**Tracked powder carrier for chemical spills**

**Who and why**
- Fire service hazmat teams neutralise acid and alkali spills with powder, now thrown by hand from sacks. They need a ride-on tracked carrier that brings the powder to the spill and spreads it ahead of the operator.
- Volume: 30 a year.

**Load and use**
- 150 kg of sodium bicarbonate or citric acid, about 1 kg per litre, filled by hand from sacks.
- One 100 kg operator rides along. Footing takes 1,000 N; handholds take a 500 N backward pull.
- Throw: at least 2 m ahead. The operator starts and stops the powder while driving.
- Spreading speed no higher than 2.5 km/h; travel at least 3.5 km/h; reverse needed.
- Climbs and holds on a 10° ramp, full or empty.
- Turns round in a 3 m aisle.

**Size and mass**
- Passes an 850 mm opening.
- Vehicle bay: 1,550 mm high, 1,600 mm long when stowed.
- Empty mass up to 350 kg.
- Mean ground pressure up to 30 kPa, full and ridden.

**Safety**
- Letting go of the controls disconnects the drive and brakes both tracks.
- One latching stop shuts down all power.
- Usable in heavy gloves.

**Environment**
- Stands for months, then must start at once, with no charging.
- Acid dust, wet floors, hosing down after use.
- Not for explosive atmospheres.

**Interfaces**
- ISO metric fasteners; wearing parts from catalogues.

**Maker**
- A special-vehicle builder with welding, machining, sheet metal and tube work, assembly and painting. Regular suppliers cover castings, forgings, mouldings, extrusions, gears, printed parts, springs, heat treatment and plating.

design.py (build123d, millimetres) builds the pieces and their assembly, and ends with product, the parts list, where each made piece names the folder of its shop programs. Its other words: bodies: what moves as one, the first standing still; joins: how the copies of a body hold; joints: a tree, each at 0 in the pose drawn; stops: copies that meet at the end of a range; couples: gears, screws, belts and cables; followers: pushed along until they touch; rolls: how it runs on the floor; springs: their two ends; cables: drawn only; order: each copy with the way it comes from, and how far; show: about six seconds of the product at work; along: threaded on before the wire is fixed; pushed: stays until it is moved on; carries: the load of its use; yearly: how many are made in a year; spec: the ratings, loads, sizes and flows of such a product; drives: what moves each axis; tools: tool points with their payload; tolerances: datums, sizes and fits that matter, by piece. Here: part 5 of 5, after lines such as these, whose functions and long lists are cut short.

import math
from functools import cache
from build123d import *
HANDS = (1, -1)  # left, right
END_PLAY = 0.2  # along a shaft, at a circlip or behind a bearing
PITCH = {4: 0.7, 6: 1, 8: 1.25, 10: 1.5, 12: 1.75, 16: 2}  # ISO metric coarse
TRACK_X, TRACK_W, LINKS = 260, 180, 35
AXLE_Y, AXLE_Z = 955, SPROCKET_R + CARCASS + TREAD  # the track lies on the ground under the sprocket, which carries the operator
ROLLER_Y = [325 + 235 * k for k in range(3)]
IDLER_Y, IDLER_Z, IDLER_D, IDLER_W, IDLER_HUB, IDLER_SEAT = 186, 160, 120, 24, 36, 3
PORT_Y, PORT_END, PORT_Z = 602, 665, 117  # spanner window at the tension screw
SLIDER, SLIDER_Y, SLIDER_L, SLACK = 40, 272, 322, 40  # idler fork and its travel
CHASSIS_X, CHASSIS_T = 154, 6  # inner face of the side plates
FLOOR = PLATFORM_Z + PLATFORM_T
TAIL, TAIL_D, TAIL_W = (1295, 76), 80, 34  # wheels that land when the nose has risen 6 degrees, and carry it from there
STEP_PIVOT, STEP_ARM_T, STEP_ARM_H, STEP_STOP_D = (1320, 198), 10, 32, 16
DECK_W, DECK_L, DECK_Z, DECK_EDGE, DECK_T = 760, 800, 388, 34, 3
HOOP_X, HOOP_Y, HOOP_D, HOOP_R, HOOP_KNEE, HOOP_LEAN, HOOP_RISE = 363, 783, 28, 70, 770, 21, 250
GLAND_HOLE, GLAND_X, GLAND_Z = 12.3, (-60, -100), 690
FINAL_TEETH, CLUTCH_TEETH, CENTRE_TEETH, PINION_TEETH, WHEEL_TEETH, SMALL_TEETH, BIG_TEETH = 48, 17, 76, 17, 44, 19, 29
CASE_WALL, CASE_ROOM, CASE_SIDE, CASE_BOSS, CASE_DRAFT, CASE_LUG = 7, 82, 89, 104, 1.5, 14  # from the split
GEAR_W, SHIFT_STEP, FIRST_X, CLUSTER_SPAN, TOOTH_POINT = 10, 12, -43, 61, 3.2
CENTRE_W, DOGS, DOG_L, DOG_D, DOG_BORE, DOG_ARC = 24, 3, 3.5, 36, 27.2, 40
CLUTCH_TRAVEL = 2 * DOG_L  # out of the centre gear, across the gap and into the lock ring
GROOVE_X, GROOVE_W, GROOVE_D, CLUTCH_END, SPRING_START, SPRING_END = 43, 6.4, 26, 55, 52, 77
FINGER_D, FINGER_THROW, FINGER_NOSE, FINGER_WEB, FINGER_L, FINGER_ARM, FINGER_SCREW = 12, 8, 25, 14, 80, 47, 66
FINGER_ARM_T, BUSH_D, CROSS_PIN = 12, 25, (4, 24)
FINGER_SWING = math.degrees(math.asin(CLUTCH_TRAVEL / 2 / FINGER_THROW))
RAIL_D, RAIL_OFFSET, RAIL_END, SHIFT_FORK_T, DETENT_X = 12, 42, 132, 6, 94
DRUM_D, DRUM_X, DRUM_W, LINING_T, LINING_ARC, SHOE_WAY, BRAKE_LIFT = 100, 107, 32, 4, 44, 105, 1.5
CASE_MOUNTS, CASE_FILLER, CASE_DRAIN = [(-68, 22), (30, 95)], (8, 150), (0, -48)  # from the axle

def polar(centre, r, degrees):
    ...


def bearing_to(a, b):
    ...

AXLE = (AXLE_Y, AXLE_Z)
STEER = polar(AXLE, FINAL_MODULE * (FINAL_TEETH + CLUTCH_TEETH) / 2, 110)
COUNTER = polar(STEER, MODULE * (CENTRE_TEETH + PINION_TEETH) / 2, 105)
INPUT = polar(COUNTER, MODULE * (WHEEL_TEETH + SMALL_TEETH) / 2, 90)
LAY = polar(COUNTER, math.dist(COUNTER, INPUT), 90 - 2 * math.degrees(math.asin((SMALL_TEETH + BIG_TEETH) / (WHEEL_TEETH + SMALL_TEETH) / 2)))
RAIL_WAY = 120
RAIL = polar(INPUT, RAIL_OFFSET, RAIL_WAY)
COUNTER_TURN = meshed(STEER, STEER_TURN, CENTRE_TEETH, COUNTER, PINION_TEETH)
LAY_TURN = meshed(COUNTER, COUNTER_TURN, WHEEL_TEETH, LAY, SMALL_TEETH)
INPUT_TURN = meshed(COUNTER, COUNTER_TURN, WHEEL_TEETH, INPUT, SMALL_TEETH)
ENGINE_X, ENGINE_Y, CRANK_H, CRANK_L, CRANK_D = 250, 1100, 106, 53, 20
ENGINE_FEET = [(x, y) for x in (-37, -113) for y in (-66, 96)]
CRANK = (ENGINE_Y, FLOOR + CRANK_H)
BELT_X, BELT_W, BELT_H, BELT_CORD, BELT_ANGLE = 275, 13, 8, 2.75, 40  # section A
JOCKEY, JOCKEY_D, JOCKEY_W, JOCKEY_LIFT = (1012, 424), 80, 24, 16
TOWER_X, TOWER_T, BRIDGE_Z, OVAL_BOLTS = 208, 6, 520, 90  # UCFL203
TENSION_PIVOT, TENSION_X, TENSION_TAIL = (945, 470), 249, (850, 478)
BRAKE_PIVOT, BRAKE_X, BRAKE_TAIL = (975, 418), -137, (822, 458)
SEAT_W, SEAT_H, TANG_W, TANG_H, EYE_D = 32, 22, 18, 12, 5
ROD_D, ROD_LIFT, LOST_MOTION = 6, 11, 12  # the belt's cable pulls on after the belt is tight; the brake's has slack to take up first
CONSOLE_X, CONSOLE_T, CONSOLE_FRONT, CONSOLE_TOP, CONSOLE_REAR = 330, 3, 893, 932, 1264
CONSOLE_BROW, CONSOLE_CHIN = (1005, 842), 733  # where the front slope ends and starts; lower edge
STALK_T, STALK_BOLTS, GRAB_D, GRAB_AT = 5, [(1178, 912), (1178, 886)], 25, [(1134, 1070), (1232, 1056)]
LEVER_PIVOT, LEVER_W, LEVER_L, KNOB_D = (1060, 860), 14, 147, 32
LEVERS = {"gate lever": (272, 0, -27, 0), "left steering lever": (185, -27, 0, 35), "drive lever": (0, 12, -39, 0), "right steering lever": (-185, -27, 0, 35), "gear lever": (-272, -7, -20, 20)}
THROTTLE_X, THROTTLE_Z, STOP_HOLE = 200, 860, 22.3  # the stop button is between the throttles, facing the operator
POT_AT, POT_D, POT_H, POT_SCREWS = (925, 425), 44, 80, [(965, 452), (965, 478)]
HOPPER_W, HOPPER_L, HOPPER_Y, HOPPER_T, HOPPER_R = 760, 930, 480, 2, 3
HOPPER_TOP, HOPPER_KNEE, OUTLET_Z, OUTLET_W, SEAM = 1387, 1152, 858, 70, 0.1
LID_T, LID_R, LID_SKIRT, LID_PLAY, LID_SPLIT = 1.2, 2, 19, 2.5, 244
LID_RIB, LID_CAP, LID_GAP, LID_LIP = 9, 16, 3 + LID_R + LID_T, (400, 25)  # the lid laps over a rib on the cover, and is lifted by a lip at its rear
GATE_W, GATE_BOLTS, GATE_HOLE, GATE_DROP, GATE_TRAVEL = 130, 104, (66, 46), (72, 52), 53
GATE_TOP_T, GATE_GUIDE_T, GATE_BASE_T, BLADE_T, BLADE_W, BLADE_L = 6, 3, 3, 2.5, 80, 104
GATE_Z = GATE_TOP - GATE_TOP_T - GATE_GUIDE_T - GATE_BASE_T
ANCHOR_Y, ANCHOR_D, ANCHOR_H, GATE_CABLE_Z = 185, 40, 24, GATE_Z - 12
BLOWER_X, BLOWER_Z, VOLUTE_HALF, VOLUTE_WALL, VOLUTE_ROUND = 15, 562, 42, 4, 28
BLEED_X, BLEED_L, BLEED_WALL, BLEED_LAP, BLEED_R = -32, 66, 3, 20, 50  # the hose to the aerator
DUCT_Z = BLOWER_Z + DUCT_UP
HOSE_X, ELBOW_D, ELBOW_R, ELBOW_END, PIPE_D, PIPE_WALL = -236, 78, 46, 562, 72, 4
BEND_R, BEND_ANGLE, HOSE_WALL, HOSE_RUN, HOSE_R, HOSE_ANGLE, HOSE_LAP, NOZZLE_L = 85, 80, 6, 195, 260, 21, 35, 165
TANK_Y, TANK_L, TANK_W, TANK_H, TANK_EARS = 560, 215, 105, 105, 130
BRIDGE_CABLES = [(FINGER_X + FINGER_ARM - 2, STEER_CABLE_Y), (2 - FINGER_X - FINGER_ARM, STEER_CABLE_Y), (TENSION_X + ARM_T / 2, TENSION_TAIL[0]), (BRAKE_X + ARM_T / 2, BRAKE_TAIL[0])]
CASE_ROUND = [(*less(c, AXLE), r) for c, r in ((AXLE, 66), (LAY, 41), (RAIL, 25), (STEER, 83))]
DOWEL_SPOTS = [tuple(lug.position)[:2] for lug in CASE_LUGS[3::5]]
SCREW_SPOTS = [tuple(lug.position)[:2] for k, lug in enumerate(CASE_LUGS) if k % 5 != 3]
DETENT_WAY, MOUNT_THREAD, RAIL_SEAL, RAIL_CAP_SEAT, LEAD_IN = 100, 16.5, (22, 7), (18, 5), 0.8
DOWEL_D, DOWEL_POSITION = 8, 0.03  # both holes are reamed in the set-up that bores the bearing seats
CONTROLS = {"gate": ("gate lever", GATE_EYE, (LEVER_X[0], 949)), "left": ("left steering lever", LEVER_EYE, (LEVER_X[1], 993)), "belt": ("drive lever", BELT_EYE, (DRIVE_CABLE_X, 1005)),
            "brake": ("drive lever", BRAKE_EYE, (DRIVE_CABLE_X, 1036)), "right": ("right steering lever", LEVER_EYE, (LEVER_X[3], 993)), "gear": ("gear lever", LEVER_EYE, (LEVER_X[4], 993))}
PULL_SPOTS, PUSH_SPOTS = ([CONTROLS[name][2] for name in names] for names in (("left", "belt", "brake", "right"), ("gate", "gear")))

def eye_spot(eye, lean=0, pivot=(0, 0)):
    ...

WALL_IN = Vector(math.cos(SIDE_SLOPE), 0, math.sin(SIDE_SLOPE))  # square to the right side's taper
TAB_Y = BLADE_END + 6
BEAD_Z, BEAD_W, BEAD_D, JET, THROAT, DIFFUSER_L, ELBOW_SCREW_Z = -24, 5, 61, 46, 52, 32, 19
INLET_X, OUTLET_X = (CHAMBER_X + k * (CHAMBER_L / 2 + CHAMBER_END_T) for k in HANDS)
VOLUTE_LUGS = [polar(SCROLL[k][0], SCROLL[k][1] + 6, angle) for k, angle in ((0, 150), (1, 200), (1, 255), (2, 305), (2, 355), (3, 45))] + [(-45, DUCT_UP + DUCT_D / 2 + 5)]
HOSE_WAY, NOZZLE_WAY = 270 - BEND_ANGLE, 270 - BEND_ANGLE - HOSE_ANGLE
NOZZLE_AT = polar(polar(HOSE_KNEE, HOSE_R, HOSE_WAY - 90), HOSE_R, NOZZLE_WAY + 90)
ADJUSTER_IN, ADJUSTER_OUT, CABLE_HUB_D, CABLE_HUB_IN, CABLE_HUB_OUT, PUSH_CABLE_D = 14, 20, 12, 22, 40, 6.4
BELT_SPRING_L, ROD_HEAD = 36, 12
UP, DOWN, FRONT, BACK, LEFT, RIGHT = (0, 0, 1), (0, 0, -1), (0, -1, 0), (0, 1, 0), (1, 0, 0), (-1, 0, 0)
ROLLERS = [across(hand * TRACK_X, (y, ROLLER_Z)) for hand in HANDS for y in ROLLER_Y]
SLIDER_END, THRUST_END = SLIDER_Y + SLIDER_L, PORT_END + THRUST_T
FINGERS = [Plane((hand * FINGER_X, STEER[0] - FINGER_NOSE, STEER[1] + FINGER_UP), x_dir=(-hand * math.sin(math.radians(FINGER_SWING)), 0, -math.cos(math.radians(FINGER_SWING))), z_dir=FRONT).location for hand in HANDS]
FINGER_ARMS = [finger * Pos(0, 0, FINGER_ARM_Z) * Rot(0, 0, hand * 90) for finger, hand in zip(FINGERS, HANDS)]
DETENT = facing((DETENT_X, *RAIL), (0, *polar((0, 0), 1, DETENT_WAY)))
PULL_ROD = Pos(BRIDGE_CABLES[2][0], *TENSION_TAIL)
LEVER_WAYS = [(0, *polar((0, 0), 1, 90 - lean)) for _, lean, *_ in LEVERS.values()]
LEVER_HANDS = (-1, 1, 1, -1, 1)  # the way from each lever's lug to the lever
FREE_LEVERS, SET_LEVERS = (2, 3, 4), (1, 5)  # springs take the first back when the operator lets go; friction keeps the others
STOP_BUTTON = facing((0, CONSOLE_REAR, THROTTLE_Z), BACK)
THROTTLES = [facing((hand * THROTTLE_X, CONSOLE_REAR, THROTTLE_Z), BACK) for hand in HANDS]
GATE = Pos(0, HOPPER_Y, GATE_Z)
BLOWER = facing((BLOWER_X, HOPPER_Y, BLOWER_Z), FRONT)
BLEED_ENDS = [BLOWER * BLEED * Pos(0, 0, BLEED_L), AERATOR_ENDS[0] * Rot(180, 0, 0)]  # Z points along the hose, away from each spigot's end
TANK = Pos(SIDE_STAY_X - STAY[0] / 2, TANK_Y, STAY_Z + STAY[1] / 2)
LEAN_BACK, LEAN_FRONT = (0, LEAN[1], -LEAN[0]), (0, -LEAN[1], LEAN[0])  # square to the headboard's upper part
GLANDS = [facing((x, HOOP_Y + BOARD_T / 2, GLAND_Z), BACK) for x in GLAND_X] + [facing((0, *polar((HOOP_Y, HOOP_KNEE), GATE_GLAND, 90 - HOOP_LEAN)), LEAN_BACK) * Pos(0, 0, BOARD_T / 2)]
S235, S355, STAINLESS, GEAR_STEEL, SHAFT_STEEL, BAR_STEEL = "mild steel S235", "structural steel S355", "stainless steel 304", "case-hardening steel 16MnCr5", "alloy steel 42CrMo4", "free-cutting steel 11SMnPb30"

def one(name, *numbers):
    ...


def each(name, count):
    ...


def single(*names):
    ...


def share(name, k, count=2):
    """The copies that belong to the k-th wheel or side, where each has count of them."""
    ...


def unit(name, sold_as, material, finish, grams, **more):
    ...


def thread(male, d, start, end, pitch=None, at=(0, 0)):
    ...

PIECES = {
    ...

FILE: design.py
    **unit("Hose clamp", "worm-drive hose clamp 70-90", STAINLESS, "stainless steel", 20, flexible=True),
    **unit("Bleed hose", "antistatic spiral hose, bore 16", "rubber EPDM", "#41454f rubber", 70, flexible=True),
    **unit("Bleed clamp", "worm-drive hose clamp 16-27", STAINLESS, "stainless steel", 9),
    **unit("Aerator cap", "push-on cap for 16 tube", "rubber EPDM", "black rubber", 4),
    **unit("Gate wiper", "felt strip 8 x 7", "felt", "grey felt", 1.5),
}
PIECES["Fork nut"]["threads"] = [thread(False, 16, -18, 6)]
PIECES["Front plate"]["finish"] = "#3a404b paint"

SIDES = {1: "left", 2: "right"}
ROLLER_JOINTS = [f"{side} roller {k + 1}" for side in SIDES.values() for k in range(len(ROLLER_Y))]
STEP_PARTS = [*each("Step arm", 2), *each("Step rim", 2), *single("Step rib", "Step tread")]
LEVER_PARTS = ["Gate lever-1", "Lever-1", "Drive lever-1", "Lever-2", "Lever-3"]
HANDLES = [one("Gate knob"), one("Knob", 1), single("Drive grip", "Grip screw"), one("Knob", 2), one("Knob", 3)]

BODIES = {
    "frame": ["Chassis plate-1"],
    **{name: [f"Roller-{k}", *share("Roller seal", k), *share("Wheel bearing outer", k)] for k, name in enumerate(ROLLER_JOINTS, 1)},
    **{name: parts for k, side in SIDES.items() for name, parts in {
        f"{side} track": [f"{piece}-{k}" for piece in ("Axle", "Final gear", "Final gear key", "Axle circlip", "Axle spacer", "Axle bearing inner", "Axle unit inner ring", "Sprocket", "Sprocket hub", "Sprocket key", "Sprocket washer", "Lock washer", "Sprocket bolt")],
        f"{side} fork": [f"Fork slider-{k}", f"Fork nut-{k}", f"Idler axle-{k}", *share("Fork arm", k), *share("Idler spacer", k), *share("Idler bolt", k), *share("Idler bearing inner", k)],
        f"{side} idler": [f"Idler-{k}", *share("Idler bearing outer", k)],
        f"{side} tail wheel": [f"Tail wheel-{k}"],
        f"{side} tension screw": [f"Tension screw-{k}", *share("Jam nut", k)],
        f"{side} lock nut": [f"Tension lock nut-{k}"],
        f"{side} clutch": [f"Clutch pinion-{k}"],
        f"{side} finger": [f"{piece}-{k}" for piece in ("Steering finger", "Finger arm", "Finger pin", "Finger cross pin", "Finger O-ring")],
        f"{side} throttle": [f"Throttle knob-{k}"],
    }.items()},
    "steering shaft": [*single("Steering shaft", "Centre gear"), *each("Spring seat", 2), *each("Clutch spring", 2), *share("Shaft bearing inner", 1)],
    "countershaft": [*single("Countershaft", "Counter wheel", "Counter wheel key", "Counter circlip"), *share("Shaft bearing inner", 2)],
    "layshaft": [*single("Layshaft", "Lay wheel", "Lay pinion", "Brake drum", "Drum key"), "Hub screw-3", *share("Shaft bearing inner", 3)],
    "input shaft": [*single("Input shaft", "Input pulley", "Input key", "Input unit inner ring"), "Hub screw-2", *share("Shaft bearing inner", 4)],
    "sliding gear": single("Sliding gear", "Sliding pinion"),
    "shift rail": single("Shift rail", "Shift fork", "Shift cable end"),
    "detent": ["Detent ball-1"],
    "crankshaft": single("Crankshaft", "Engine pulley", "Engine key", "Hub screw", "Crank washer", "Crank bolt"),
    "tension arm": [*single("Tension arm", "Jockey screw", "Belt spring"), *each("Jockey spacer", 2), *each("Jockey bearing inner", 2)],
    "pull rod": single("Pull rod", "Rod washer", "Rod nut"),
    "jockey": ["Jockey roller-1", *each("Jockey bearing outer", 2)],
    "brake": single("Brake lever", "Brake lining"),
    **{name: [lever, *handle] for name, lever, handle in zip(LEVERS, LEVER_PARTS, HANDLES)},
    "stop button": ["Stop button head-1"],
    "step": STEP_PARTS,
    "gate": ["Gate blade-1"],
    "impeller": [*single("Blower crankshaft", "Impeller hub", "Impeller", "Impeller key", "Impeller washer", "Impeller nut"), *share("Blower washer", 2, 4), *share("Blower screw", 2, 4)],
    "lid": single("Lid", "Lid keeper"),
}


def joint(name, kind, at, axis, limits=None, on="frame", **more):
    return {"name": name, "type": kind, "on": on, "moves": name, "at": list(at), "axis": list(axis), **({"range": list(limits)} if limits else {}), **more}


LEVER_HOLDS = {list(LEVERS)[k - 1]: [f"Lever friction washer-{n}", LEVER_PARTS[k - 1]] for n, k in enumerate(SET_LEVERS, 1)}
LOCK_NUT_RUN = 360 * (PORT_END - END_PLAY - 3 * 8 - SLIDER_END - 6) / PITCH[16]  # back to the jam nuts
# The gear lever is drawn in first gear; neutral lies 10 degrees to each side, reverse at -20 and second at 20
# The drive lever is drawn squeezed to the grab bar, which takes 26 N to hold and 28 N at most on the way, before friction; the gate is drawn open
# A fork can also go 20 forward, to take up a track that has stretched; the track is drawn new and taut
JOINTS = [
    *[each_joint for (k, side), hand in zip(SIDES.items(), HANDS) for each_joint in (
        joint(f"{side} track", "hinge", (hand * TRACK_X, *AXLE), LEFT),
        joint(f"{side} tension screw", "hinge", (hand * TRACK_X, PORT_END, IDLER_Z), FRONT, (0, 360 * SLACK / PITCH[16]), holds_by=[f"Tension lock nut-{k}", f"Fork nut-{k}"], after={f"{side} lock nut": LOCK_NUT_RUN}),
        joint(f"{side} lock nut", "screw", (hand * TRACK_X, SLIDER_END, IDLER_Z), BACK, (0, LOCK_NUT_RUN), on=f"{side} tension screw", pitch=PITCH[16], holds_by=[f"Tension lock nut-{k}", f"Fork nut-{k}"]),
        joint(f"{side} fork", "slide", (hand * TRACK_X, IDLER_Y, IDLER_Z), BACK, (0, SLACK)),
        joint(f"{side} idler", "hinge", (hand * TRACK_X, IDLER_Y, IDLER_Z), LEFT, on=f"{side} fork"),
        joint(f"{side} tail wheel", "hinge", (hand * (CHASSIS_X - CHASSIS_T - TAIL_W / 2), *TAIL), LEFT),
        joint(f"{side} finger", "hinge", FINGERS[k - 1].position, (0, -hand, 0), (0, 2 * FINGER_SWING)),
        joint(f"{side} throttle", "slide", THROTTLES[k - 1].position, BACK, (0, 25), holds_by=[f"Throttle body-{k}", f"Throttle knob-{k}"]),
    )],
    *[joint(name, "hinge", place.position, LEFT) for name, place in zip(ROLLER_JOINTS, ROLLERS)],
    *[joint(name, "hinge", (0, *centre), LEFT) for name, centre in (("steering shaft", STEER), ("countershaft", COUNTER), ("layshaft", LAY), ("input shaft", INPUT))],
    *[joint(f"{side} clutch", "slide", (hand * GROOVE_X, *STEER), (hand, 0, 0), (0, CLUTCH_TRAVEL), on="steering shaft") for side, hand in zip(SIDES.values(), HANDS)],
    joint("shift rail", "slide", (0, *RAIL), LEFT, (-2 * SHIFT_STEP, 2 * SHIFT_STEP), holds_by=["Detent ball-1", "Shift rail-1"]),
    joint("sliding gear", "slide", (FIRST_X, *INPUT), LEFT, (-2 * SHIFT_STEP, 2 * SHIFT_STEP), on="input shaft"),
    joint("detent", "slide", DETENT.position, (0, *polar((0, 0), 1, DETENT_WAY)), (-0.3, 1.2)),
    joint("crankshaft", "hinge", (ENGINE_X, *CRANK), LEFT),
    joint("tension arm", "hinge", (TENSION_X, *TENSION_PIVOT), LEFT, (0, JOCKEY_LIFT)),
    joint("jockey", "hinge", (BELT_X, *JOCKEY), LEFT, on="tension arm"),
    joint("pull rod", "slide", PULL_ROD.position, UP, (-ROD_LIFT, 0), on="tension arm"),
    joint("brake", "hinge", (BRAKE_X, *BRAKE_PIVOT), LEFT, (0, BRAKE_LIFT)),
    *[joint(name, "hinge", (x, *LEVER_PIVOT), RIGHT, limits, holds_by=LEVER_HOLDS.get(name, "hand")) for name, (x, _, *limits) in LEVERS.items()],
    joint("stop button", "slide", STOP_BUTTON.position, FRONT, (0, 5), holds_by=single("Stop button body", "Stop button head")),
    joint("step", "hinge", (0, *STEP_PIVOT), LEFT, (0, 90), holds_by=single("Step friction washer", "Step arm")),
    joint("gate", "slide", GATE.position, BACK, (-GATE_TRAVEL, 0)),
    joint("impeller", "hinge", BLOWER.position, FRONT),
    joint("lid", "slide", (0, HOPPER_Y, HOPPER_TOP), UP, (0, 60), loose=True),
]


def couple(follows, drive, between, ratio=None, **more):
    return {"follows": follows, "drive": drive, "between": between, **({"ratio": ratio} if ratio else {}), **more}


def pulled(follows, travel, lever):
    """A joint that a lever works through one of the cables."""
    *_, first, last = LEVERS[lever]
    return {"follows": follows, "drive": lever, "ratio": travel / (first or last), "cable": True}


# The drive lever's first 26 degrees tighten the belt and take up the brake's lost motion; its last 13 squeeze the belt spring and lift the shoe. The couples share these out evenly
COUPLES = [
    couple("sliding gear", "shift rail", single("Sliding gear", "Shift fork"), 1),
    couple("steering shaft", "left track", ["Clutch pinion-1", "Final gear-1"], -FINAL_TEETH / CLUTCH_TEETH),
    couple("right track", "steering shaft", ["Final gear-2", "Clutch pinion-2"], -CLUTCH_TEETH / FINAL_TEETH),
    couple("countershaft", "steering shaft", single("Countershaft", "Centre gear"), -CENTRE_TEETH / PINION_TEETH),
    couple("layshaft", "countershaft", single("Lay pinion", "Counter wheel"), -WHEEL_TEETH / SMALL_TEETH),
    couple("input shaft", "layshaft", single("Sliding pinion", "Lay wheel"), -BIG_TEETH / SMALL_TEETH),
    couple("crankshaft", "input shaft", single("Engine pulley", "Input pulley"), belt="Belt-1"),
    couple("jockey", "crankshaft", single("Jockey roller", "Engine pulley"), belt="Belt-1", crossed=True),
    *[couple(name, f"{SIDES[(k + 2) // 3]} track", [f"Roller-{k}", f"Sprocket-{(k + 2) // 3}"], belt=f"Track-{(k + 2) // 3}") for k, name in enumerate(ROLLER_JOINTS, 1)],
    *[each_couple for k, side in SIDES.items() for each_couple in (
        couple(f"{side} idler", f"{side} track", [f"Idler-{k}", f"Sprocket-{k}"], belt=f"Track-{k}"),
        couple(f"{side} fork", f"{side} tension screw", [f"Fork nut-{k}", f"Tension screw-{k}"], PITCH[16] / 360),
        pulled(f"{side} finger", 2 * FINGER_SWING, f"{side} steering lever"),
    )],
    pulled("tension arm", JOCKEY_LIFT, "drive lever"),
    pulled("pull rod", -ROD_LIFT, "drive lever"),
    pulled("brake", BRAKE_LIFT, "drive lever"),
    pulled("shift rail", 2 * SHIFT_STEP, "gear lever"),
    pulled("gate", -GATE_TRAVEL, "gate lever"),
]


def joined(how, *pairs):
    """Each pair is two lists of copies, joined in turn; a list of one is joined to all of the other."""
    return [[a, b, how] for first, second in pairs for a, b in zip(first * (len(second) if len(first) == 1 else 1), second * (len(first) if len(second) == 1 else 1))]


def twice(names):
    return [name for name in names for _ in range(2)]


CASES = single("Left case", "Right case")
ALL_POSTS = [*each("Front post", 2), *each("Rear post", 2)]
PANELS = [*each("Hopper end", 2), *single("Hopper side", "Right hopper side")]
# Screws in tapped metal go in with medium threadlocker, which also seals those in the case.
# The case's split has liquid gasket, and the joints of volute, eductor, elbow and bend have silicone sealant; these films are left out
JOINS = [
    *joined("weld",  # MIG
            *[(one("Chassis plate", k), each("Cross tube", 3) + each("Deck bearer", 2)) for k in SIDES], *[(one("Track frame", k), each("Cross tube", 2) + one("Fork guide", k) + one("Thrust plate", k) + share("Bulkhead", k)) for k in SIDES],
            *[(one("Fork slider", k), share("Fork arm", k) + one("Fork nut", k)) for k in SIDES], (each("Sprocket", 2), each("Sprocket hub", 2)),
            (one("Platform"), each("Cheek", 2) + each("Tower", 2) + each("Console foot", 2)), (one("Bridge"), each("Tower", 2) + each("Bridge tab", 4)), (each("Tower", 2), single("Tension stud", "Brake stud")),
            *[(one("Cheek", k), each("Step stop", 2)) for k in SIDES], (one("Step tread"), STEP_PARTS[:-1]), (one("Step rib"), each("Step arm", 2)), (each("Step rim", 2), each("Step arm", 2)), (one("Step rim", 1), one("Step rim", 2)),
            (one("Lever tray"), each("Lever lug", 5)), (one("Lever lug", *FREE_LEVERS), each("Lever stud", 3)), (one("Lever lug", *SET_LEVERS), each("Friction stud", 2)), *[(one("Stalk", k), each("Grab bar", 2)) for k in SIDES],
            (one("Hoop"), single("Deck", "Headboard", "Hoop lug")), (one("Deck"), one("Headboard")), (one("Console cover"), each("Stalk nut", 4))),
    *joined("weld",  # TIG
            (one("Shift rail"), one("Shift fork")),
            (ALL_POSTS, each("Post foot", 4)), (ALL_POSTS, each("Post cap", 4)), (each("Post cap", 4), each("Hopper stub", 4)), (each("Hopper stub", 4), PANELS[2:] * 2),
            (each("Stub pad", 4), each("Hopper stub", 4)), (each("Stub pad", 4), PANELS[2:] * 2), (each("Corner strip", 4), twice(PANELS[:2])), (one("Rear sill"), each("Rear post", 2)),
            (single("Tank stay", "Side stay") * 2, ALL_POSTS), (twice(each("Cross stay", 2)), ALL_POSTS), (each("Side sill", 2), each("Front post", 2)), (one("Front sill"), each("Side sill", 2)),
            (twice(PANELS[:2]), PANELS[2:] * 2), (one("Gate flange"), PANELS), (twice(each("Screen bar", 2)), PANELS[2:] * 2), (one("Aerator"), PANELS[2:]), (one("Hopper cover"), one("Hopper end") + PANELS[2:]), (one("Lid"), one("Lid keeper")),
            (one("Gate base"), one("Feed spigot", 2)), (one("Eductor chamber"), one("Feed spigot") + each("Chamber end", 2)), (each("Chamber end", 2), single("Air nozzle", "Diffuser"))),
    *joined("press",
            (twice(each("Roller", 6)), each("Wheel bearing outer", 12)), (twice(each("Idler", 2)), each("Idler bearing outer", 4)), (twice(each("Roller", 6)), each("Roller seal", 12)),
            (CASES, each("Axle bearing outer", 2)), (CASES, each("Axle seal", 2)), (CASES, each("Shaft seal", 2)), (CASES[:1], one("Rail cap")), (CASES[1:], one("Rail seal") + each("Case dowel", 2)),
            (each("Axle", 2), each("Axle bearing inner", 2)), (twice(single("Countershaft", "Layshaft", "Input shaft")), one("Shaft bearing inner", *range(3, 9))), (CASES, each("Shaft bearing outer", 2)),
            (single("Steering shaft", "Layshaft", "Layshaft", "Sliding gear"), single("Centre gear", "Lay wheel", "Lay pinion", "Sliding pinion")), (one("Jockey roller"), each("Jockey bearing outer", 2)),
            (each("Steering finger", 2) * 2, each("Finger pin", 2) + each("Finger cross pin", 2)), (each("Finger arm", 2), each("Finger cross pin", 2)), (one("Aerator"), one("Aerator cap")),
            (one("Rear volute"), one("Threaded insert", *range(1, 8))), (one("Front volute"), one("Threaded insert", *range(8, 12))), (one("Discharge bend"), one("Threaded insert", 12, 13)), (one("Front sill"), each("Rivet nut", 2))),
    *joined("clamp", (one("Feed hose"), each("Feed clamp", 2) + each("Feed spigot", 2)), (one("Discharge hose"), each("Hose clamp", 2) + single("Discharge bend", "Nozzle")),
            (one("Bleed hose"), each("Bleed clamp", 2) + single("Rear volute", "Aerator"))),
    *joined("glue", (one("Brake lever"), one("Brake lining")), (one("Gate flange"), one("Gate wiper"))),  # the lining is bonded hot
    *joined("rests", (one("Lump screen"), each("Screen bar", 2))),
]


def sheath(control, way, *ends):
    """A lined steel control cable from a lever's eye, down through the tray, along way to its ends."""
    lever, eye, (x, y) = CONTROLS[control]
    at = eye_spot(eye, LEVERS[lever][1], LEVER_PIVOT)
    top = [lever, [x, at[0], at[1] - (0 if lever == "drive lever" else 10)], DOWN]
    tray = [["frame", [x, y, CONSOLE_CHIN + z], DOWN] for z in (25, -CABLE_HUB_OUT - 5)]
    return {"d": PUSH_CABLE_D if (x, y) in PUSH_SPOTS else 5, "finish": "black rubber", "through": [top, *tray, *[["frame", *p] for p in way], *ends]}


def to_bridge(k):
    return [([*BRIDGE_CABLES[k], BRIDGE_Z + 45], DOWN), ([*BRIDGE_CABLES[k], BRIDGE_Z - 15], DOWN)]


def lead(d, finish, *points):
    return {"d": d, "finish": finish, "through": [["frame", list(point), way] for point, way in points]}

def through_board(k):
    return [((GLAND_X[k], HOOP_Y + 30, GLAND_Z), FRONT), ((GLAND_X[k], HOOP_Y - 25, GLAND_Z), FRONT)]


# There is no battery and no board. Each engine's magneto feeds its own spark (primary about 200 V peak, under 1 A).
# The stop button has one contact for each engine, and a two-core lead joins it to that engine's stop terminal and crankcase: pressed, it earths both magnetos.
# Letting go of the drive lever slackens the belt by 15 and lets the spring put the brake on; the lost motion is enough for 3 of the lining's wear.
# The gate's and the gear lever's cables push and pull: a 4.8 rod at each end slides in a guide tube that swivels in its hub, by 3 degrees at most. The others only pull.
# Rods, guide tubes, clevises and ring terminals come on the cables and are drawn as part of them
CABLES = [
    *[sheath(side, to_bridge(k - 1), [f"{side} finger", list((FINGER_ARMS[k - 1] * Pos(FINGER_ARM, 0, FINGER_ARM_T / 2)).position + Vector(0, 0, 8)), DOWN]) for k, side in SIDES.items()],
    sheath("belt", [((130, 905, 630), (1, -0.5, -0.1)), *to_bridge(2)], *[[body, [*BRIDGE_CABLES[2], TENSION_TAIL[1] + ROD_LIFT + z], DOWN] for body, z in (("pull rod", ROD_HEAD), ("tension arm", 0))]),
    sheath("brake", [((-60, 930, 610), (-0.6, -1, 0)), *to_bridge(3)], ["brake", [*BRIDGE_CABLES[3], BRAKE_TAIL[1] + TANG_H], DOWN]),
    sheath("gear", [((-280, 1010, 500), DOWN), ((-308, 940, 402), (0, -1, -0.2)), ((-TOWER_X - TOWER_T - CABLE_HUB_OUT - 4, *RAIL), LEFT), ((-TOWER_X + 20, *RAIL), LEFT)], ["shift rail", [-RAIL_END - 16, *RAIL], LEFT]),
    sheath("gate", [((195, 945, 590), RIGHT), ((60, 930, 690), (-0.6, -0.2, 1)), *[(list((GLANDS[2] * Pos(0, 0, z)).position), LEAN_FRONT) for z in (28, -10)],
                    ((0, HOPPER_Y + ANCHOR_Y + ANCHOR_D / 2 + CABLE_HUB_OUT + 4, GATE_CABLE_Z), FRONT), ((0, HOPPER_Y + ANCHOR_Y - 22, GATE_CABLE_Z), FRONT)],
           ["gate", [0, HOPPER_Y + TAB_Y + 2 * BLADE_T, GATE_CABLE_Z], FRONT]),
    lead(5, "black rubber", ((THROTTLE_X, CONSOLE_REAR - 34, THROTTLE_Z), FRONT), ((170, 1170, 745), DOWN), ((100, 1205, 640), DOWN), ((90, 1230, FLOOR + 300), DOWN)),  # engine throttle
    lead(5, "grey rubber", ((-THROTTLE_X, CONSOLE_REAR - 34, THROTTLE_Z), FRONT), ((-200, 1160, 740), (0, -0.3, -1)), ((-190, 1010, 660), FRONT), *through_board(1), ((20, 690, 690), (1, -0.5, 0)), ((78, 580, BLOWER_Z + 62), DOWN)),  # blower throttle
    lead(5, "black rubber", ((8, CONSOLE_REAR - 47, THROTTLE_Z), FRONT), ((0, 1165, 735), DOWN), ((-20, 1170, 560), DOWN), ((ENGINE_X - 205, 1200, FLOOR + 160), LEFT)),  # engine stop lead
    lead(5, "black rubber", ((-8, CONSOLE_REAR - 47, THROTTLE_Z), FRONT), ((-70, 1150, 735), DOWN), ((-95, 1020, 680), FRONT), *through_board(0), ((-112, 650, 610), (-0.2, -1, -1)), ((BLOWER_X - 54, 594, BLOWER_Z), LEFT)),  # blower stop lead
    lead(6, "black rubber", ((TANK.position.X - 75, TANK_Y, TANK.position.Z + 10 - TANK_H), DOWN), ((200, 586, 565), (-1, 0, -0.7)), ((115, 586, BLOWER_Z - 26), RIGHT), ((78, 586, BLOWER_Z + 8), UP), ((78, 586, BLOWER_Z + 28), UP)),  # fuel line
    lead(4, "green rubber", ((OUTLET_X - ELBOW_SCREW_Z, HOPPER_Y - ELBOW_D / 2 - 2, DUCT_Z), FRONT), ((-130, HOPPER_Y - 80, 750), (1, 0, 1)), ((-GATE_BOLTS / 2, HOPPER_Y - GATE_BOLTS / 2, GATE_Z - 4), UP)),  # bonds the eductor to the hopper against static, under a screw of each
    lead(11, "grey rubber", ((CONSOLE_X + POT_D / 2 + 1, POT_AT[0], POT_AT[1] - 14), DOWN), ((352, 874, 360), FRONT), ((350, 823, 411), UP), ((286, 822, 478), RIGHT), ((190, 822, 415), (-0.5, 0.1, -1)),
         ((178, 895, 318), (-0.1, 1, -0.3)), ((CASE_BOSS + 24, AXLE_Y + CASE_FILLER[0], AXLE_Z + CASE_FILLER[1]), RIGHT)),  # breather hose
]


def put(names, way=None, travel=40, **more):
    return {"put": names, **({"from": list(way), "travel": travel} if way else {}), **more}


def route(names, *moves):
    return {"put": names, "path": [list(move) for move in moves]}


def group(name, *steps):
    return {"group": name, "steps": list(steps)}


def from_sides(name, count=2, travel=40, way=1):
    """Puts the left half of a piece's copies from the left and the rest from the right; way -1 puts them from inside."""
    return [put(share(name, k, count // 2), (hand * way, 0, 0), travel) for k, hand in zip(SIDES, HANDS)]


def pair(name, k, travel=40):
    return [put([copy], (hand, 0, 0), travel) for copy, hand in zip(share(name, k), HANDS)]


def bearing(name, k, way, travel=40):
    return put([f"{name} bearing inner-{k}", f"{name} bearing outer-{k}"], way, travel)


def flange_unit(name, k):
    return [f"{name} unit {part}-{k}" for part in ("housing", "outer ring", "inner ring")]


def wheel_steps(wheel, k, bearings):
    return [put(one(wheel, k)), put(one(f"{wheel} axle", k), LEFT, 130), bearing(bearings, 2 * k - 1, LEFT, 50), bearing(bearings, 2 * k, RIGHT, 50), *pair(f"{wheel} spacer", k)]


def case_half_steps(k, hand):
    inside, outside = (-hand, 0, 0), (hand, 0, 0)
    return [put([CASES[k - 1]]), put(one("Axle seal", k) + one("Shaft seal", k), inside, 110), bearing("Axle", k, inside, 100), bearing("Shaft", k, inside, 100),
            put(one("Lock ring", k), inside, 100), put(share("Lock ring seal", k, DOGS), outside, 10), put(share("Lock ring screw", k, DOGS), outside, 35),
            put(one("Axle", k), outside, 100), put(one("Axle spacer", k), inside, 90), put(one("Final gear key", k), BACK, 8), put(one("Final gear", k), inside, 70), put(one("Axle circlip", k), inside, 30)]


def shaft_bearings(k, left_travel=20, right_travel=20):
    return [bearing("Shaft", 2 * k - 1, LEFT, left_travel), bearing("Shaft", 2 * k, RIGHT, right_travel)]


def key_way(turn):
    return (0, *polar((0, 0), 1, turn))


ORDER = [
    put(one("Chassis plate")), put(each("Cross tube", 3), RIGHT, 60), put(one("Chassis plate", 2), RIGHT), put(each("Deck bearer", 2), UP),
    *[step for (k, side), hand in zip(SIDES.items(), HANDS) for step in (
        group(f"{side} frame", put(one("Track frame", k)), put(one("Fork guide", k) + one("Thrust plate", k), DOWN, 140), put(share("Bulkhead", k), DOWN, 140)), put([f"@{side} frame"], (hand, 0, 0)))],
    *[step for k, side in SIDES.items() for step in (
        put(one("Tension screw", k), BACK, 380), *[put([nut], FRONT, 105) for nut in share("Jam nut", k)], put(one("Tension lock nut", k), FRONT, 65),
        group(f"{side} idler", *wheel_steps("Idler", k, "Idler")),
        group(f"{side} fork", put(one("Fork slider", k)), put(one("Fork nut", k), BACK), *pair("Fork arm", k), put([f"@{side} idler"], FRONT, 100), *pair("Idler bolt", k, 30)),
        put([f"@{side} fork"], FRONT, 340))],
    *[step for k, name in enumerate(ROLLER_JOINTS, 1) for step in (
        group(name, *wheel_steps("Roller", k, "Wheel"), *pair("Roller seal", k)), put([f"@{name}"], DOWN, 120), *pair("Roller washer", k, 10), *pair("Roller bolt", k, 28))],

    group("steering", put(one("Steering shaft")), put(one("Centre gear"), LEFT, 110), *from_sides("Clutch pinion", travel=90), *from_sides("Clutch spring"), *from_sides("Spring seat", travel=20)),
    group("counter", put(one("Countershaft")), put(one("Counter wheel key"), key_way(COUNTER_TURN), 10), put(one("Counter wheel"), RIGHT, 130), put(one("Counter circlip"), RIGHT, 110), *shaft_bearings(2)),
    group("lay", put(one("Layshaft")), put(one("Lay wheel"), RIGHT, 110), put(one("Lay pinion"), LEFT, 120), *shaft_bearings(3, right_travel=65)),
    group("rail", put(one("Shift rail")), put(one("Shift fork"), LEFT, 120)),
    group("cluster", put(one("Sliding gear")), put(one("Sliding pinion"), RIGHT, 15)),
    group("input", put(one("Input shaft")), put(["@cluster"], RIGHT, 130), *shaft_bearings(4, 220), put(["@rail"], key_way(RAIL_WAY))),
    group("gears", put(["@counter"]), *[put([name], key_way(bearing_to(mate, centre)), 20) for name, mate, centre in (("@steering", COUNTER, STEER), ("@lay", COUNTER, LAY), ("@input", LAY, INPUT))]),
    group("left half", *case_half_steps(1, 1)),
    *[step for (k, side), finger in zip(SIDES.items(), FINGERS) for step in (
        group(f"{side} bush", put(one("Finger bush", k)), put(one("Bush O-ring", k), FRONT, 25)),
        group(f"{side} finger", put(one("Steering finger", k)), put(one("Finger pin", k), BACK, 20), put(one("Finger O-ring", k), FRONT, 30), put([f"@{side} bush"], FRONT, 70),
              put(one("Finger arm", k), FRONT, 15), put(one("Finger cross pin", k), Plane(finger).x_dir, 30)))],
    *[group(f"{side} sprocket", put(one("Sprocket hub", k)), put(one("Sprocket", k), (hand, 0, 0), 60)) for (k, side), hand in zip(SIDES.items(), HANDS)],
    group("transaxle", *case_half_steps(2, -1), put(each("Case dowel", 2), LEFT, 20), put(["@gears"], LEFT, 160),
          put(["@left half"], LEFT, 300), put(each("Case screw", len(SCREW_SPOTS)), LEFT, 30), put(["@left finger", "@right finger"], FRONT, 90), *from_sides("Finger screw"), *from_sides("Finger nut", travel=15),
          put(one("Rail cap"), LEFT), put(one("Rail seal"), RIGHT), put(one("Shift cable end"), RIGHT, 15), put(single("Detent plunger", "Detent ball"), key_way(DETENT_WAY), 25),
          put(one("Oil plug") + one("Breather nipple"), LEFT, 20), put(one("Oil plug", 2, 3), RIGHT, 20), put(one("Drum key"), key_way(LAY_TURN), 10),
          *[put(flange_unit("Axle", k), (hand, 0, 0), 150) for k, hand in zip(SIDES, HANDS)], put(each("Sprocket key", 2), BACK, 12),
          put(["@left sprocket"], LEFT, 70), put(["@right sprocket"], RIGHT, 70), *from_sides("Sprocket washer"), *from_sides("Lock washer"), *from_sides("Sprocket bolt")),
    put(["@transaxle"], BACK, 380), put(one("Belly plate"), DOWN, 140),
    route(one("Case spacer", 5, 7), (0, 28, 0), (0, 0, 15), (0, 200, 0)), route(one("Case spacer", 6, 8), (0, -33, 0), (0, 0, 165), (0, 250, 0)),
    route(one("Case spacer", 1, 3), (0, -6, 0), (0, 0, 102), (0, 250, 0)), put(one("Case spacer", 2, 4), BACK, 200),
    *[step for k, hand in zip(SIDES, HANDS) for step in (
        route(share("Case bolt", k), (72 * hand, 0, 0), (0, 0, 90), (0, 250, 0)), put(share("Flange bolt", k) + share("Tie bolt", k), (hand, 0, 0), 210))],
    *[route(share("Flange nut", k), (-21 * hand, 0, 0), (0, 0, 8), (0, 300, 0)) for k, hand in zip(SIDES, HANDS)],

    group("platform", put(one("Platform")), put(each("Cheek", 2), DOWN), put(each("Step stop", 2), LEFT, 320), put(each("Tower", 2) + each("Console foot", 2), UP), put(single("Tension stud", "Brake stud"), LEFT, 12), put(one("Bridge"), UP),
          put(each("Bridge tab", 4), DOWN, 10)),
    put(["@platform"], BACK, 400), *from_sides("Cheek bolt", 8, 34), *from_sides("Cheek nut", 8, 22, -1), *from_sides("Horn washer", travel=10), *from_sides("Horn bolt", travel=20),
    put(each("Track", 2), in_place="wound"),  # endless: levered over the sprocket and the idler with the fork drawn back
    put(flange_unit("Input", 1), LEFT, 90), put(each("Input unit bolt", 2), LEFT), put(each("Input unit nut", 2), RIGHT, 22),
    group("brake", put(one("Brake lever")), put(one("Brake lining"), DOWN, 10), put(one("Brake spring"), UP)),
    route(["@brake"], (19, 0, 0), (0, 250, 0)), put(one("Pivot circlip", 5), LEFT, 8),
    route(one("Brake drum"), (-34, 0, 0), (0, 200, 0)), route(one("Hub screw", 3), Vector(key_way(LAY_TURN - 90)) * 22, (0, 250, 0)),
    put(single("Engine", "Engine covers", "Engine tank", "Crankshaft"), BACK, 300), put(each("Engine washer", 4), DOWN, 10), put(each("Engine bolt", 2), DOWN, 36), route(one("Engine bolt", 3, 4), (0, 0, -118), (0, 100, 0)),
    *[route([nut], (0, 0, 16), (0, 200 if y > 0 else -20, 0), (0, 0, 20), (200, 0, 0)) for nut, (_, y) in zip(each("Engine nut", 4), ENGINE_FEET)],
    put(one("Engine key"), BACK, 10), put(one("Engine pulley"), LEFT, 60), put(one("Crank washer"), LEFT), put(one("Crank bolt"), LEFT), put(one("Hub screw"), UP, 14),
    group("jockey", put(one("Jockey roller")), bearing("Jockey", 1, LEFT, 25), bearing("Jockey", 2, LEFT, 15)),
    group("tension arm", put(one("Tension arm")), put(one("Jockey spacer"), LEFT, 10), put(["@jockey"], LEFT, 10), put(one("Jockey spacer", 2), LEFT, 10), put(one("Jockey screw"), LEFT, 45),
          put(one("Pull rod"), UP, 80), put(one("Belt spring"), DOWN, 55), put(one("Rod washer"), DOWN, 15), put(one("Rod nut"), DOWN, 15), put(one("Tension spring"), UP)),
    put(["@tension arm"], LEFT, 60), put(one("Pivot circlip", 4), LEFT, 10),
    put(one("Input key"), key_way(INPUT_TURN), 10), route(one("Input pulley"), (29, 0, 0), (0, 0, 38), (100, 0, 0)), put(one("Hub screw", 2), key_way(INPUT_TURN + 90), 14),
    put(one("Belt"), in_place="wound"),  # endless: rolled onto the pulleys from the left with the jockey lifted
    put(each("Keeper nut", 2), LEFT, 50), put(each("Belt keeper", 2), LEFT, 55),
    put(share("Cable adjuster", 2, 4), UP, 20), put(one("Cable hub", 3), RIGHT, 25), put(one("Cable hub nut", 3), LEFT, 20), put(one("Belt guard"), LEFT, 100), put(each("Guard screw", 2), LEFT, 15),

    group("step", put(one("Step tread")), put(one("Step rim"), DOWN), put(one("Step rim", 2), DOWN), put(one("Step rib"), DOWN), put(each("Step arm", 2), DOWN, 60)),
    put(["@step"], BACK, 150), put(one("Step friction washer", 1, 2), UP, 80), *from_sides("Step bolt", travel=45), put(one("Step friction washer", 3), RIGHT, 22), put(one("Step friction washer", 4), LEFT, 22), *from_sides("Step nut", 2, 22, -1),
    *from_sides("Tail bolt", travel=70), *[step for name in ("Tail sleeve", "Tail wheel", "Tail washer", "Tail nut") for step in from_sides(name, 2, 62, -1)],
    group("left side", put(one("Left console side")), put(one("Breather pot"), LEFT), put(each("Pot screw", 2), LEFT, 20), put(each("Pot nut", 2), RIGHT, 15),
          put(one("Pulley guard"), RIGHT, 10), put(each("Pulley guard screw", 2), LEFT, 20), put(each("Pulley guard nut", 2), RIGHT, 15)),
    put(["@left side"], LEFT, 90), put(one("Right console side"), RIGHT, 60), *from_sides("Console bolt", 6),
    group("levers", put(one("Lever tray")), put(each("Lever lug", 5), UP),
          *[put([copy], (LEVER_HANDS[k - 1], 0, 0), 20) for n, k in enumerate(FREE_LEVERS, 1) for copy in (f"Lever stud-{n}", LEVER_PARTS[k - 1], f"Pivot circlip-{n}")],
          *[put([copy], (LEVER_HANDS[k - 1], 0, 0), 52) for n, k in enumerate(SET_LEVERS, 1) for copy in (f"Friction stud-{n}", LEVER_PARTS[k - 1], f"Lever friction washer-{n}", f"Lever washer-{n}", f"Lever bolt-{n}")],
          *[put(one("Lever nut", n), (-LEVER_HANDS[k - 1], 0, 0), 13) for n, k in enumerate(SET_LEVERS, 1)],
          put(each("Cable adjuster", 4), DOWN, 20), put(each("Cable hub", 2), DOWN, 25), put(each("Cable hub nut", 2), UP, 20)),
    put(["@levers"], BACK, 320), *from_sides("Tray bolt", 4), *[route(share("Tray nut", k), (-13.3 * hand, 0, 0), (0, 0, 250)) for k, hand in zip(SIDES, HANDS)],
    group("cover", put(one("Console cover")), put(share("Stalk nut", 1), RIGHT, 10), put(share("Stalk nut", 2), LEFT, 10),
          put(single("Stop button body", "Stop button head"), BACK), put(one("Stop button nut"), FRONT), put(one("Stop button contacts"), FRONT),
          put(each("Throttle body", 2) + each("Throttle knob", 2), BACK), put(each("Throttle nut", 2), FRONT)),
    put(["@cover"], UP, 330),  # with the steering and drive levers swung upright, and before their handles
    *[put(handle, way, 20) for handle, way in zip(HANDLES, LEVER_WAYS) if len(handle) == 1], put(one("Drive grip"), LEFT, 135), put(one("Grip screw"), LEVER_WAYS[2], 10),
    group("handle", put(one("Stalk")), put(each("Grab bar", 2), RIGHT, 10), put(one("Stalk", 2), RIGHT, 10)),
    put(["@handle"], UP, 90), *from_sides("Stalk screw", 4),

    group("deck", put(one("Deck")), put(one("Hoop"), UP), put(one("Headboard"), UP, 15), put(one("Hoop lug"), BACK, 10),
          put(each("Cable gland", 2), BACK, 15), put(one("Cable gland", 3), LEAN_BACK, 15), put(each("Gland nut", 2), FRONT, 15), put(one("Gland nut", 3), LEAN_FRONT, 15),
          put(each("Skid", 2), UP), put(each("Skid screw", 4), UP), put(each("Skid nut", 4), DOWN, 15), put(each("Rubber buffer", 4), UP, 25)),
    put(["@deck"], UP, 60), put(each("Bolt sleeve", 4), DOWN, 30), put(each("Deck screw", 4), UP, 50), put(each("Bearer nut", 4), DOWN, 15),
    group("eductor", put(one("Eductor chamber")), put(one("Chamber end"), LEFT), put(one("Chamber end", 2), RIGHT), put(one("Air nozzle"), LEFT), put(one("Diffuser"), RIGHT), put(one("Feed spigot"), UP)),
    group("rotor", put(one("Impeller hub")), put(one("Impeller"), FRONT), put(share("Blower washer", 2, 4), FRONT, 55), put(share("Blower screw", 2, 4), FRONT, 70)),
    group("front volute", put(one("Front volute")), put(one("Threaded insert", *range(8, 12)), FRONT, 15)),
    group("bend", put(one("Discharge bend")), put(one("Threaded insert", 12), BACK, 15), put(one("Threaded insert", 13), FRONT, 15)),
    group("blower", put(one("Rear volute")), put(one("Threaded insert", *range(1, 8)), FRONT, 15), put(single("Blower engine", "Blower starter", "Blower air filter", "Blower crankshaft"), BACK, 70), put(each("Blower washer", 4), FRONT, 50), put(each("Blower screw", 4), FRONT, 50),
          put(one("Impeller key"), LEFT, 10), put(["@rotor"], FRONT, 60), put(one("Impeller washer"), FRONT), put(one("Impeller nut"), FRONT), put(["@eductor"], FRONT, 60), put(["@front volute"], FRONT, 60),
          put(each("Volute screw", len(VOLUTE_LUGS)), FRONT), put(one("Grille"), FRONT), put(each("Grille screw", 4), FRONT), put(one("Elbow"), RIGHT), put(one("Elbow screw"), BACK, 20), put(one("Elbow screw", 2), FRONT, 20),
          put(one("Bleed clamp"), Plane(BLEED_ENDS[0]).z_dir, BLEED_LAP)),
    put(["@blower"], UP, 60), *[route(share("Buffer nut", k), (0, 0, 12), (250 * hand, 0, 0)) for k, hand in zip(SIDES, HANDS)],
    group("hopper", put(one("Hopper end")), put(one("Hopper side"), LEFT), put(one("Right hopper side"), RIGHT), put(one("Hopper end", 2), BACK), put(one("Gate flange"), DOWN), put(one("Gate wiper"), BACK, 10),
          route(one("Aerator"), WALL_IN * 45, (0, 0, 480)), put(each("Screen bar", 2), UP, 80), put(one("Hopper cover"), UP), put(each("Hopper stub", 4), DOWN),
          put(one("Stub pad", 1, 3), LEFT, 10), put(one("Stub pad", 2, 4), RIGHT, 10), put(share("Corner strip", 1), FRONT, 10), put(share("Corner strip", 2), BACK, 10)),
    group("gate", put(one("Gate base")), put(one("Feed spigot", 2), DOWN), put(one("Cable anchor"), DOWN), put(each("Anchor screw", 2), UP), put(one("Cable hub", 4), BACK), put(one("Gate guide"), UP), put(one("Gate blade"), UP, 50)),
    group("stand", put(ALL_POSTS), put(each("Post foot", 4), DOWN), put(each("Post cap", 4), UP), put(one("Tank stay"), LEFT), put(one("Side stay"), RIGHT), put(one("Cross stay"), FRONT), put(one("Cross stay", 2), BACK),
          put(each("Side sill", 2), FRONT), put(one("Front sill"), FRONT), put(one("Rear sill"), BACK), put(each("Rivet nut", 2), UP, 15),
          put(["@hopper"], UP, 300), route(["@gate"], (0, 0, -20), (0, -30, 0), (0, 0, -500)), put(each("Gate bolt", 4), DOWN, 14)),
    put(["@stand"], UP, 150), *[route(share("Foot bolt", k, 4), (0, 0, 75), (0, -45, 0), (150 * hand, 0, 0)) for k, hand in zip(SIDES, HANDS)], put(one("Bolt sleeve", *range(5, 13)), DOWN, 42), put(one("Bearer nut", *range(5, 13)), DOWN, 15),
    put(one("Feed hose"), in_place="threaded"), put(each("Feed clamp", 2), in_place="opened"),  # each hose is bent and pushed onto its spigots
    put(one("Bleed clamp", 2), -WALL_IN, BLEED_LAP), put(one("Bleed hose"), in_place="threaded"), put(one("Aerator cap"), -WALL_IN, 25),
    put(["@bend"], DOWN, 26), put(one("Bend screw"), BACK, 22), put(one("Bend screw", 2), FRONT, 22), put(one("Nozzle"), UP), put(each("Nozzle screw", 2), UP, 32),
    put(one("Discharge hose"), in_place="threaded"), put(each("Hose clamp", 2), in_place="opened"),
    route(single("Fuel tank", "Fuel cap"), (0, 0, 100), (200, 0, 0)), put(each("Tank screw", 2), UP, 55), put(one("Bolt sleeve", 13, 14), DOWN, 45), put(each("Tank nut", 2), DOWN, 15),
    put(each("Plate bolt", 4), BACK, 80), put(each("Plate spacer", 4), FRONT, 80), put(one("Front plate"), FRONT), put(each("Plate washer", 4), FRONT, 15), put(each("Plate nut", 4), FRONT, 15),
    group("lid", put(one("Lid")), put(one("Lid keeper"), DOWN)), put(one("Lump screen"), UP, 80), put(["@lid"], UP),
]

product = {
    "name": "Tracked neutralising-powder spreader",
    "yearly": 30,
    "pieces": PIECES,
    "bodies": BODIES,
    "joins": JOINS,
    "joints": JOINTS,
    "couples": COUPLES,
    "followers": [
        *[{"joint": f"{side} clutch", "between": [f"Clutch pinion-{k}", f"Finger pin-{k}"], "pushed": True} for k, side in SIDES.items()],
        {"joint": "detent", "between": single("Detent ball", "Shift rail"), "toward": -1},
    ],
    "stops": [
        *[{"joint": name, "at": end, "between": [lever, "Console cover-1"]} for lever, (name, (_, _, *ends)) in zip(LEVER_PARTS, LEVERS.items()) for end in ends],
        {"joint": "pull rod", "at": -ROD_LIFT, "between": single("Pull rod", "Tension arm")},
        *[{"joint": "step", "at": end, "between": ["Step arm-1", stop]} for end, stop in zip((0, 90), each("Step stop", 2))],
    ],
    "springs": [
        *[{"copy": f"Clutch spring-{k}", "from": ["steering shaft", [hand * SPRING_END, *STEER]], "to": [f"{side} clutch", [hand * SPRING_START, *STEER]]} for (k, side), hand in zip(SIDES.items(), HANDS)],
        {"copy": "Tension spring-1", "from": ["frame", [*BRIDGE_CABLES[2], BRIDGE_Z]], "to": ["tension arm", [*BRIDGE_CABLES[2], TENSION_TAIL[1]]]},
        {"copy": "Belt spring-1", "from": ["tension arm", [*BRIDGE_CABLES[2], TENSION_TAIL[1] - SEAT_H]], "to": ["pull rod", [*BRIDGE_CABLES[2], TENSION_TAIL[1] - SEAT_H - BELT_SPRING_L]]},
        {"copy": "Brake spring-1", "from": ["frame", [*BRIDGE_CABLES[3], BRIDGE_Z]], "to": ["brake", [*BRIDGE_CABLES[3], BRAKE_TAIL[1]]]},
    ],
    "rolls": {"along": list(FRONT), "wheels": [[f"{side} track", f"Sprocket-{k}"] for k, side in SIDES.items()], "driven_by": "left track"},
    "drives": [
        # One engine turns both sprockets, 78 to 1 in first gear, for 1.8 km/h (second gives 4.2, reverse 2.8); the tracks' grip limits the peak.
        # The ratings are for the two sprockets together, and the operator is the controller
        {"joint": "left track", "by": single("Engine", "Crankshaft"), "rated": 210, "peak": 420, "speed": 276, "brake": True},
        {"joint": "impeller", "by": single("Blower engine", "Blower crankshaft"), "rated": 3, "peak": 3.3, "speed": 42000},
    ],
    "tools": [{"on": "Hopper end-1", "at": [0, HOPPER_Y, HOPPER_KNEE], "payload_kg": 150}],
    # With an empty hopper and an operator of 100 kg on the step, the nose goes light at 6.5 degrees uphill or in a brisk start; it then settles on the tail wheels, and is safe to 30
    "carries": [{"on": ["Step tread-1"], "newtons": 1000}, {"on": PANELS, "newtons": 1500}],
    "tolerances": {name: {"datums": [[0, -CASE_ROUND[0][2] - CASE_WALL / 2, 0], *[[*spot, hand * CASE_LUG / 2] for spot in DOWEL_SPOTS]],
                          "features": [{"at": [*spot, hand * CASE_LUG / 2], "size": "H7", "position": DOWEL_POSITION} for spot in DOWEL_SPOTS]}
                   for name, hand in zip(("Left case", "Right case"), HANDS)},
    "cables": CABLES,
    "order": ORDER,
    "show": [
        {"move": {"gate lever": -27, "drive lever": -39}, "seconds": 0.6},
        {"move": {"impeller": 720, "drive lever": 0, "gate lever": 0}, "seconds": 1},
        {"move": {"left track": 8 * 360 / DOGS * CLUTCH_TEETH / FINAL_TEETH, "impeller": 3600}, "seconds": 2.5, "steady": True},
        {"move": {"left steering lever": 35, "impeller": 4320}, "seconds": 0.5},
        {"move": {"left steering lever": 0, "right steering lever": 35, "impeller": 5040}, "seconds": 0.5},
        {"move": {"right steering lever": 0, "gate lever": -27, "drive lever": -39}, "seconds": 0.6},
        {"move": {"step": 90}, "seconds": 0.8},
    ],
    "spec": {
        "grams": 275000,
        "size": [DECK_W + 8, None, HOPPER_TOP + LID_RIB + 0.5 + LID_T],
        "loads": [{"on": "Grab bar-2", "newtons": 500, "way": list(BACK), "at": [0, *GRAB_AT[1]]}],  # the rider hangs back
        "flows": [{"of": "air", "bar": 0.05, "in": [BLOWER_X, HOPPER_Y - VOLUTE_HALF, BLOWER_Z + 30], "out": [HOSE_X, *polar(NOZZLE_AT, NOZZLE_L - 5, NOZZLE_WAY)], "bore": JET}],
    },
}
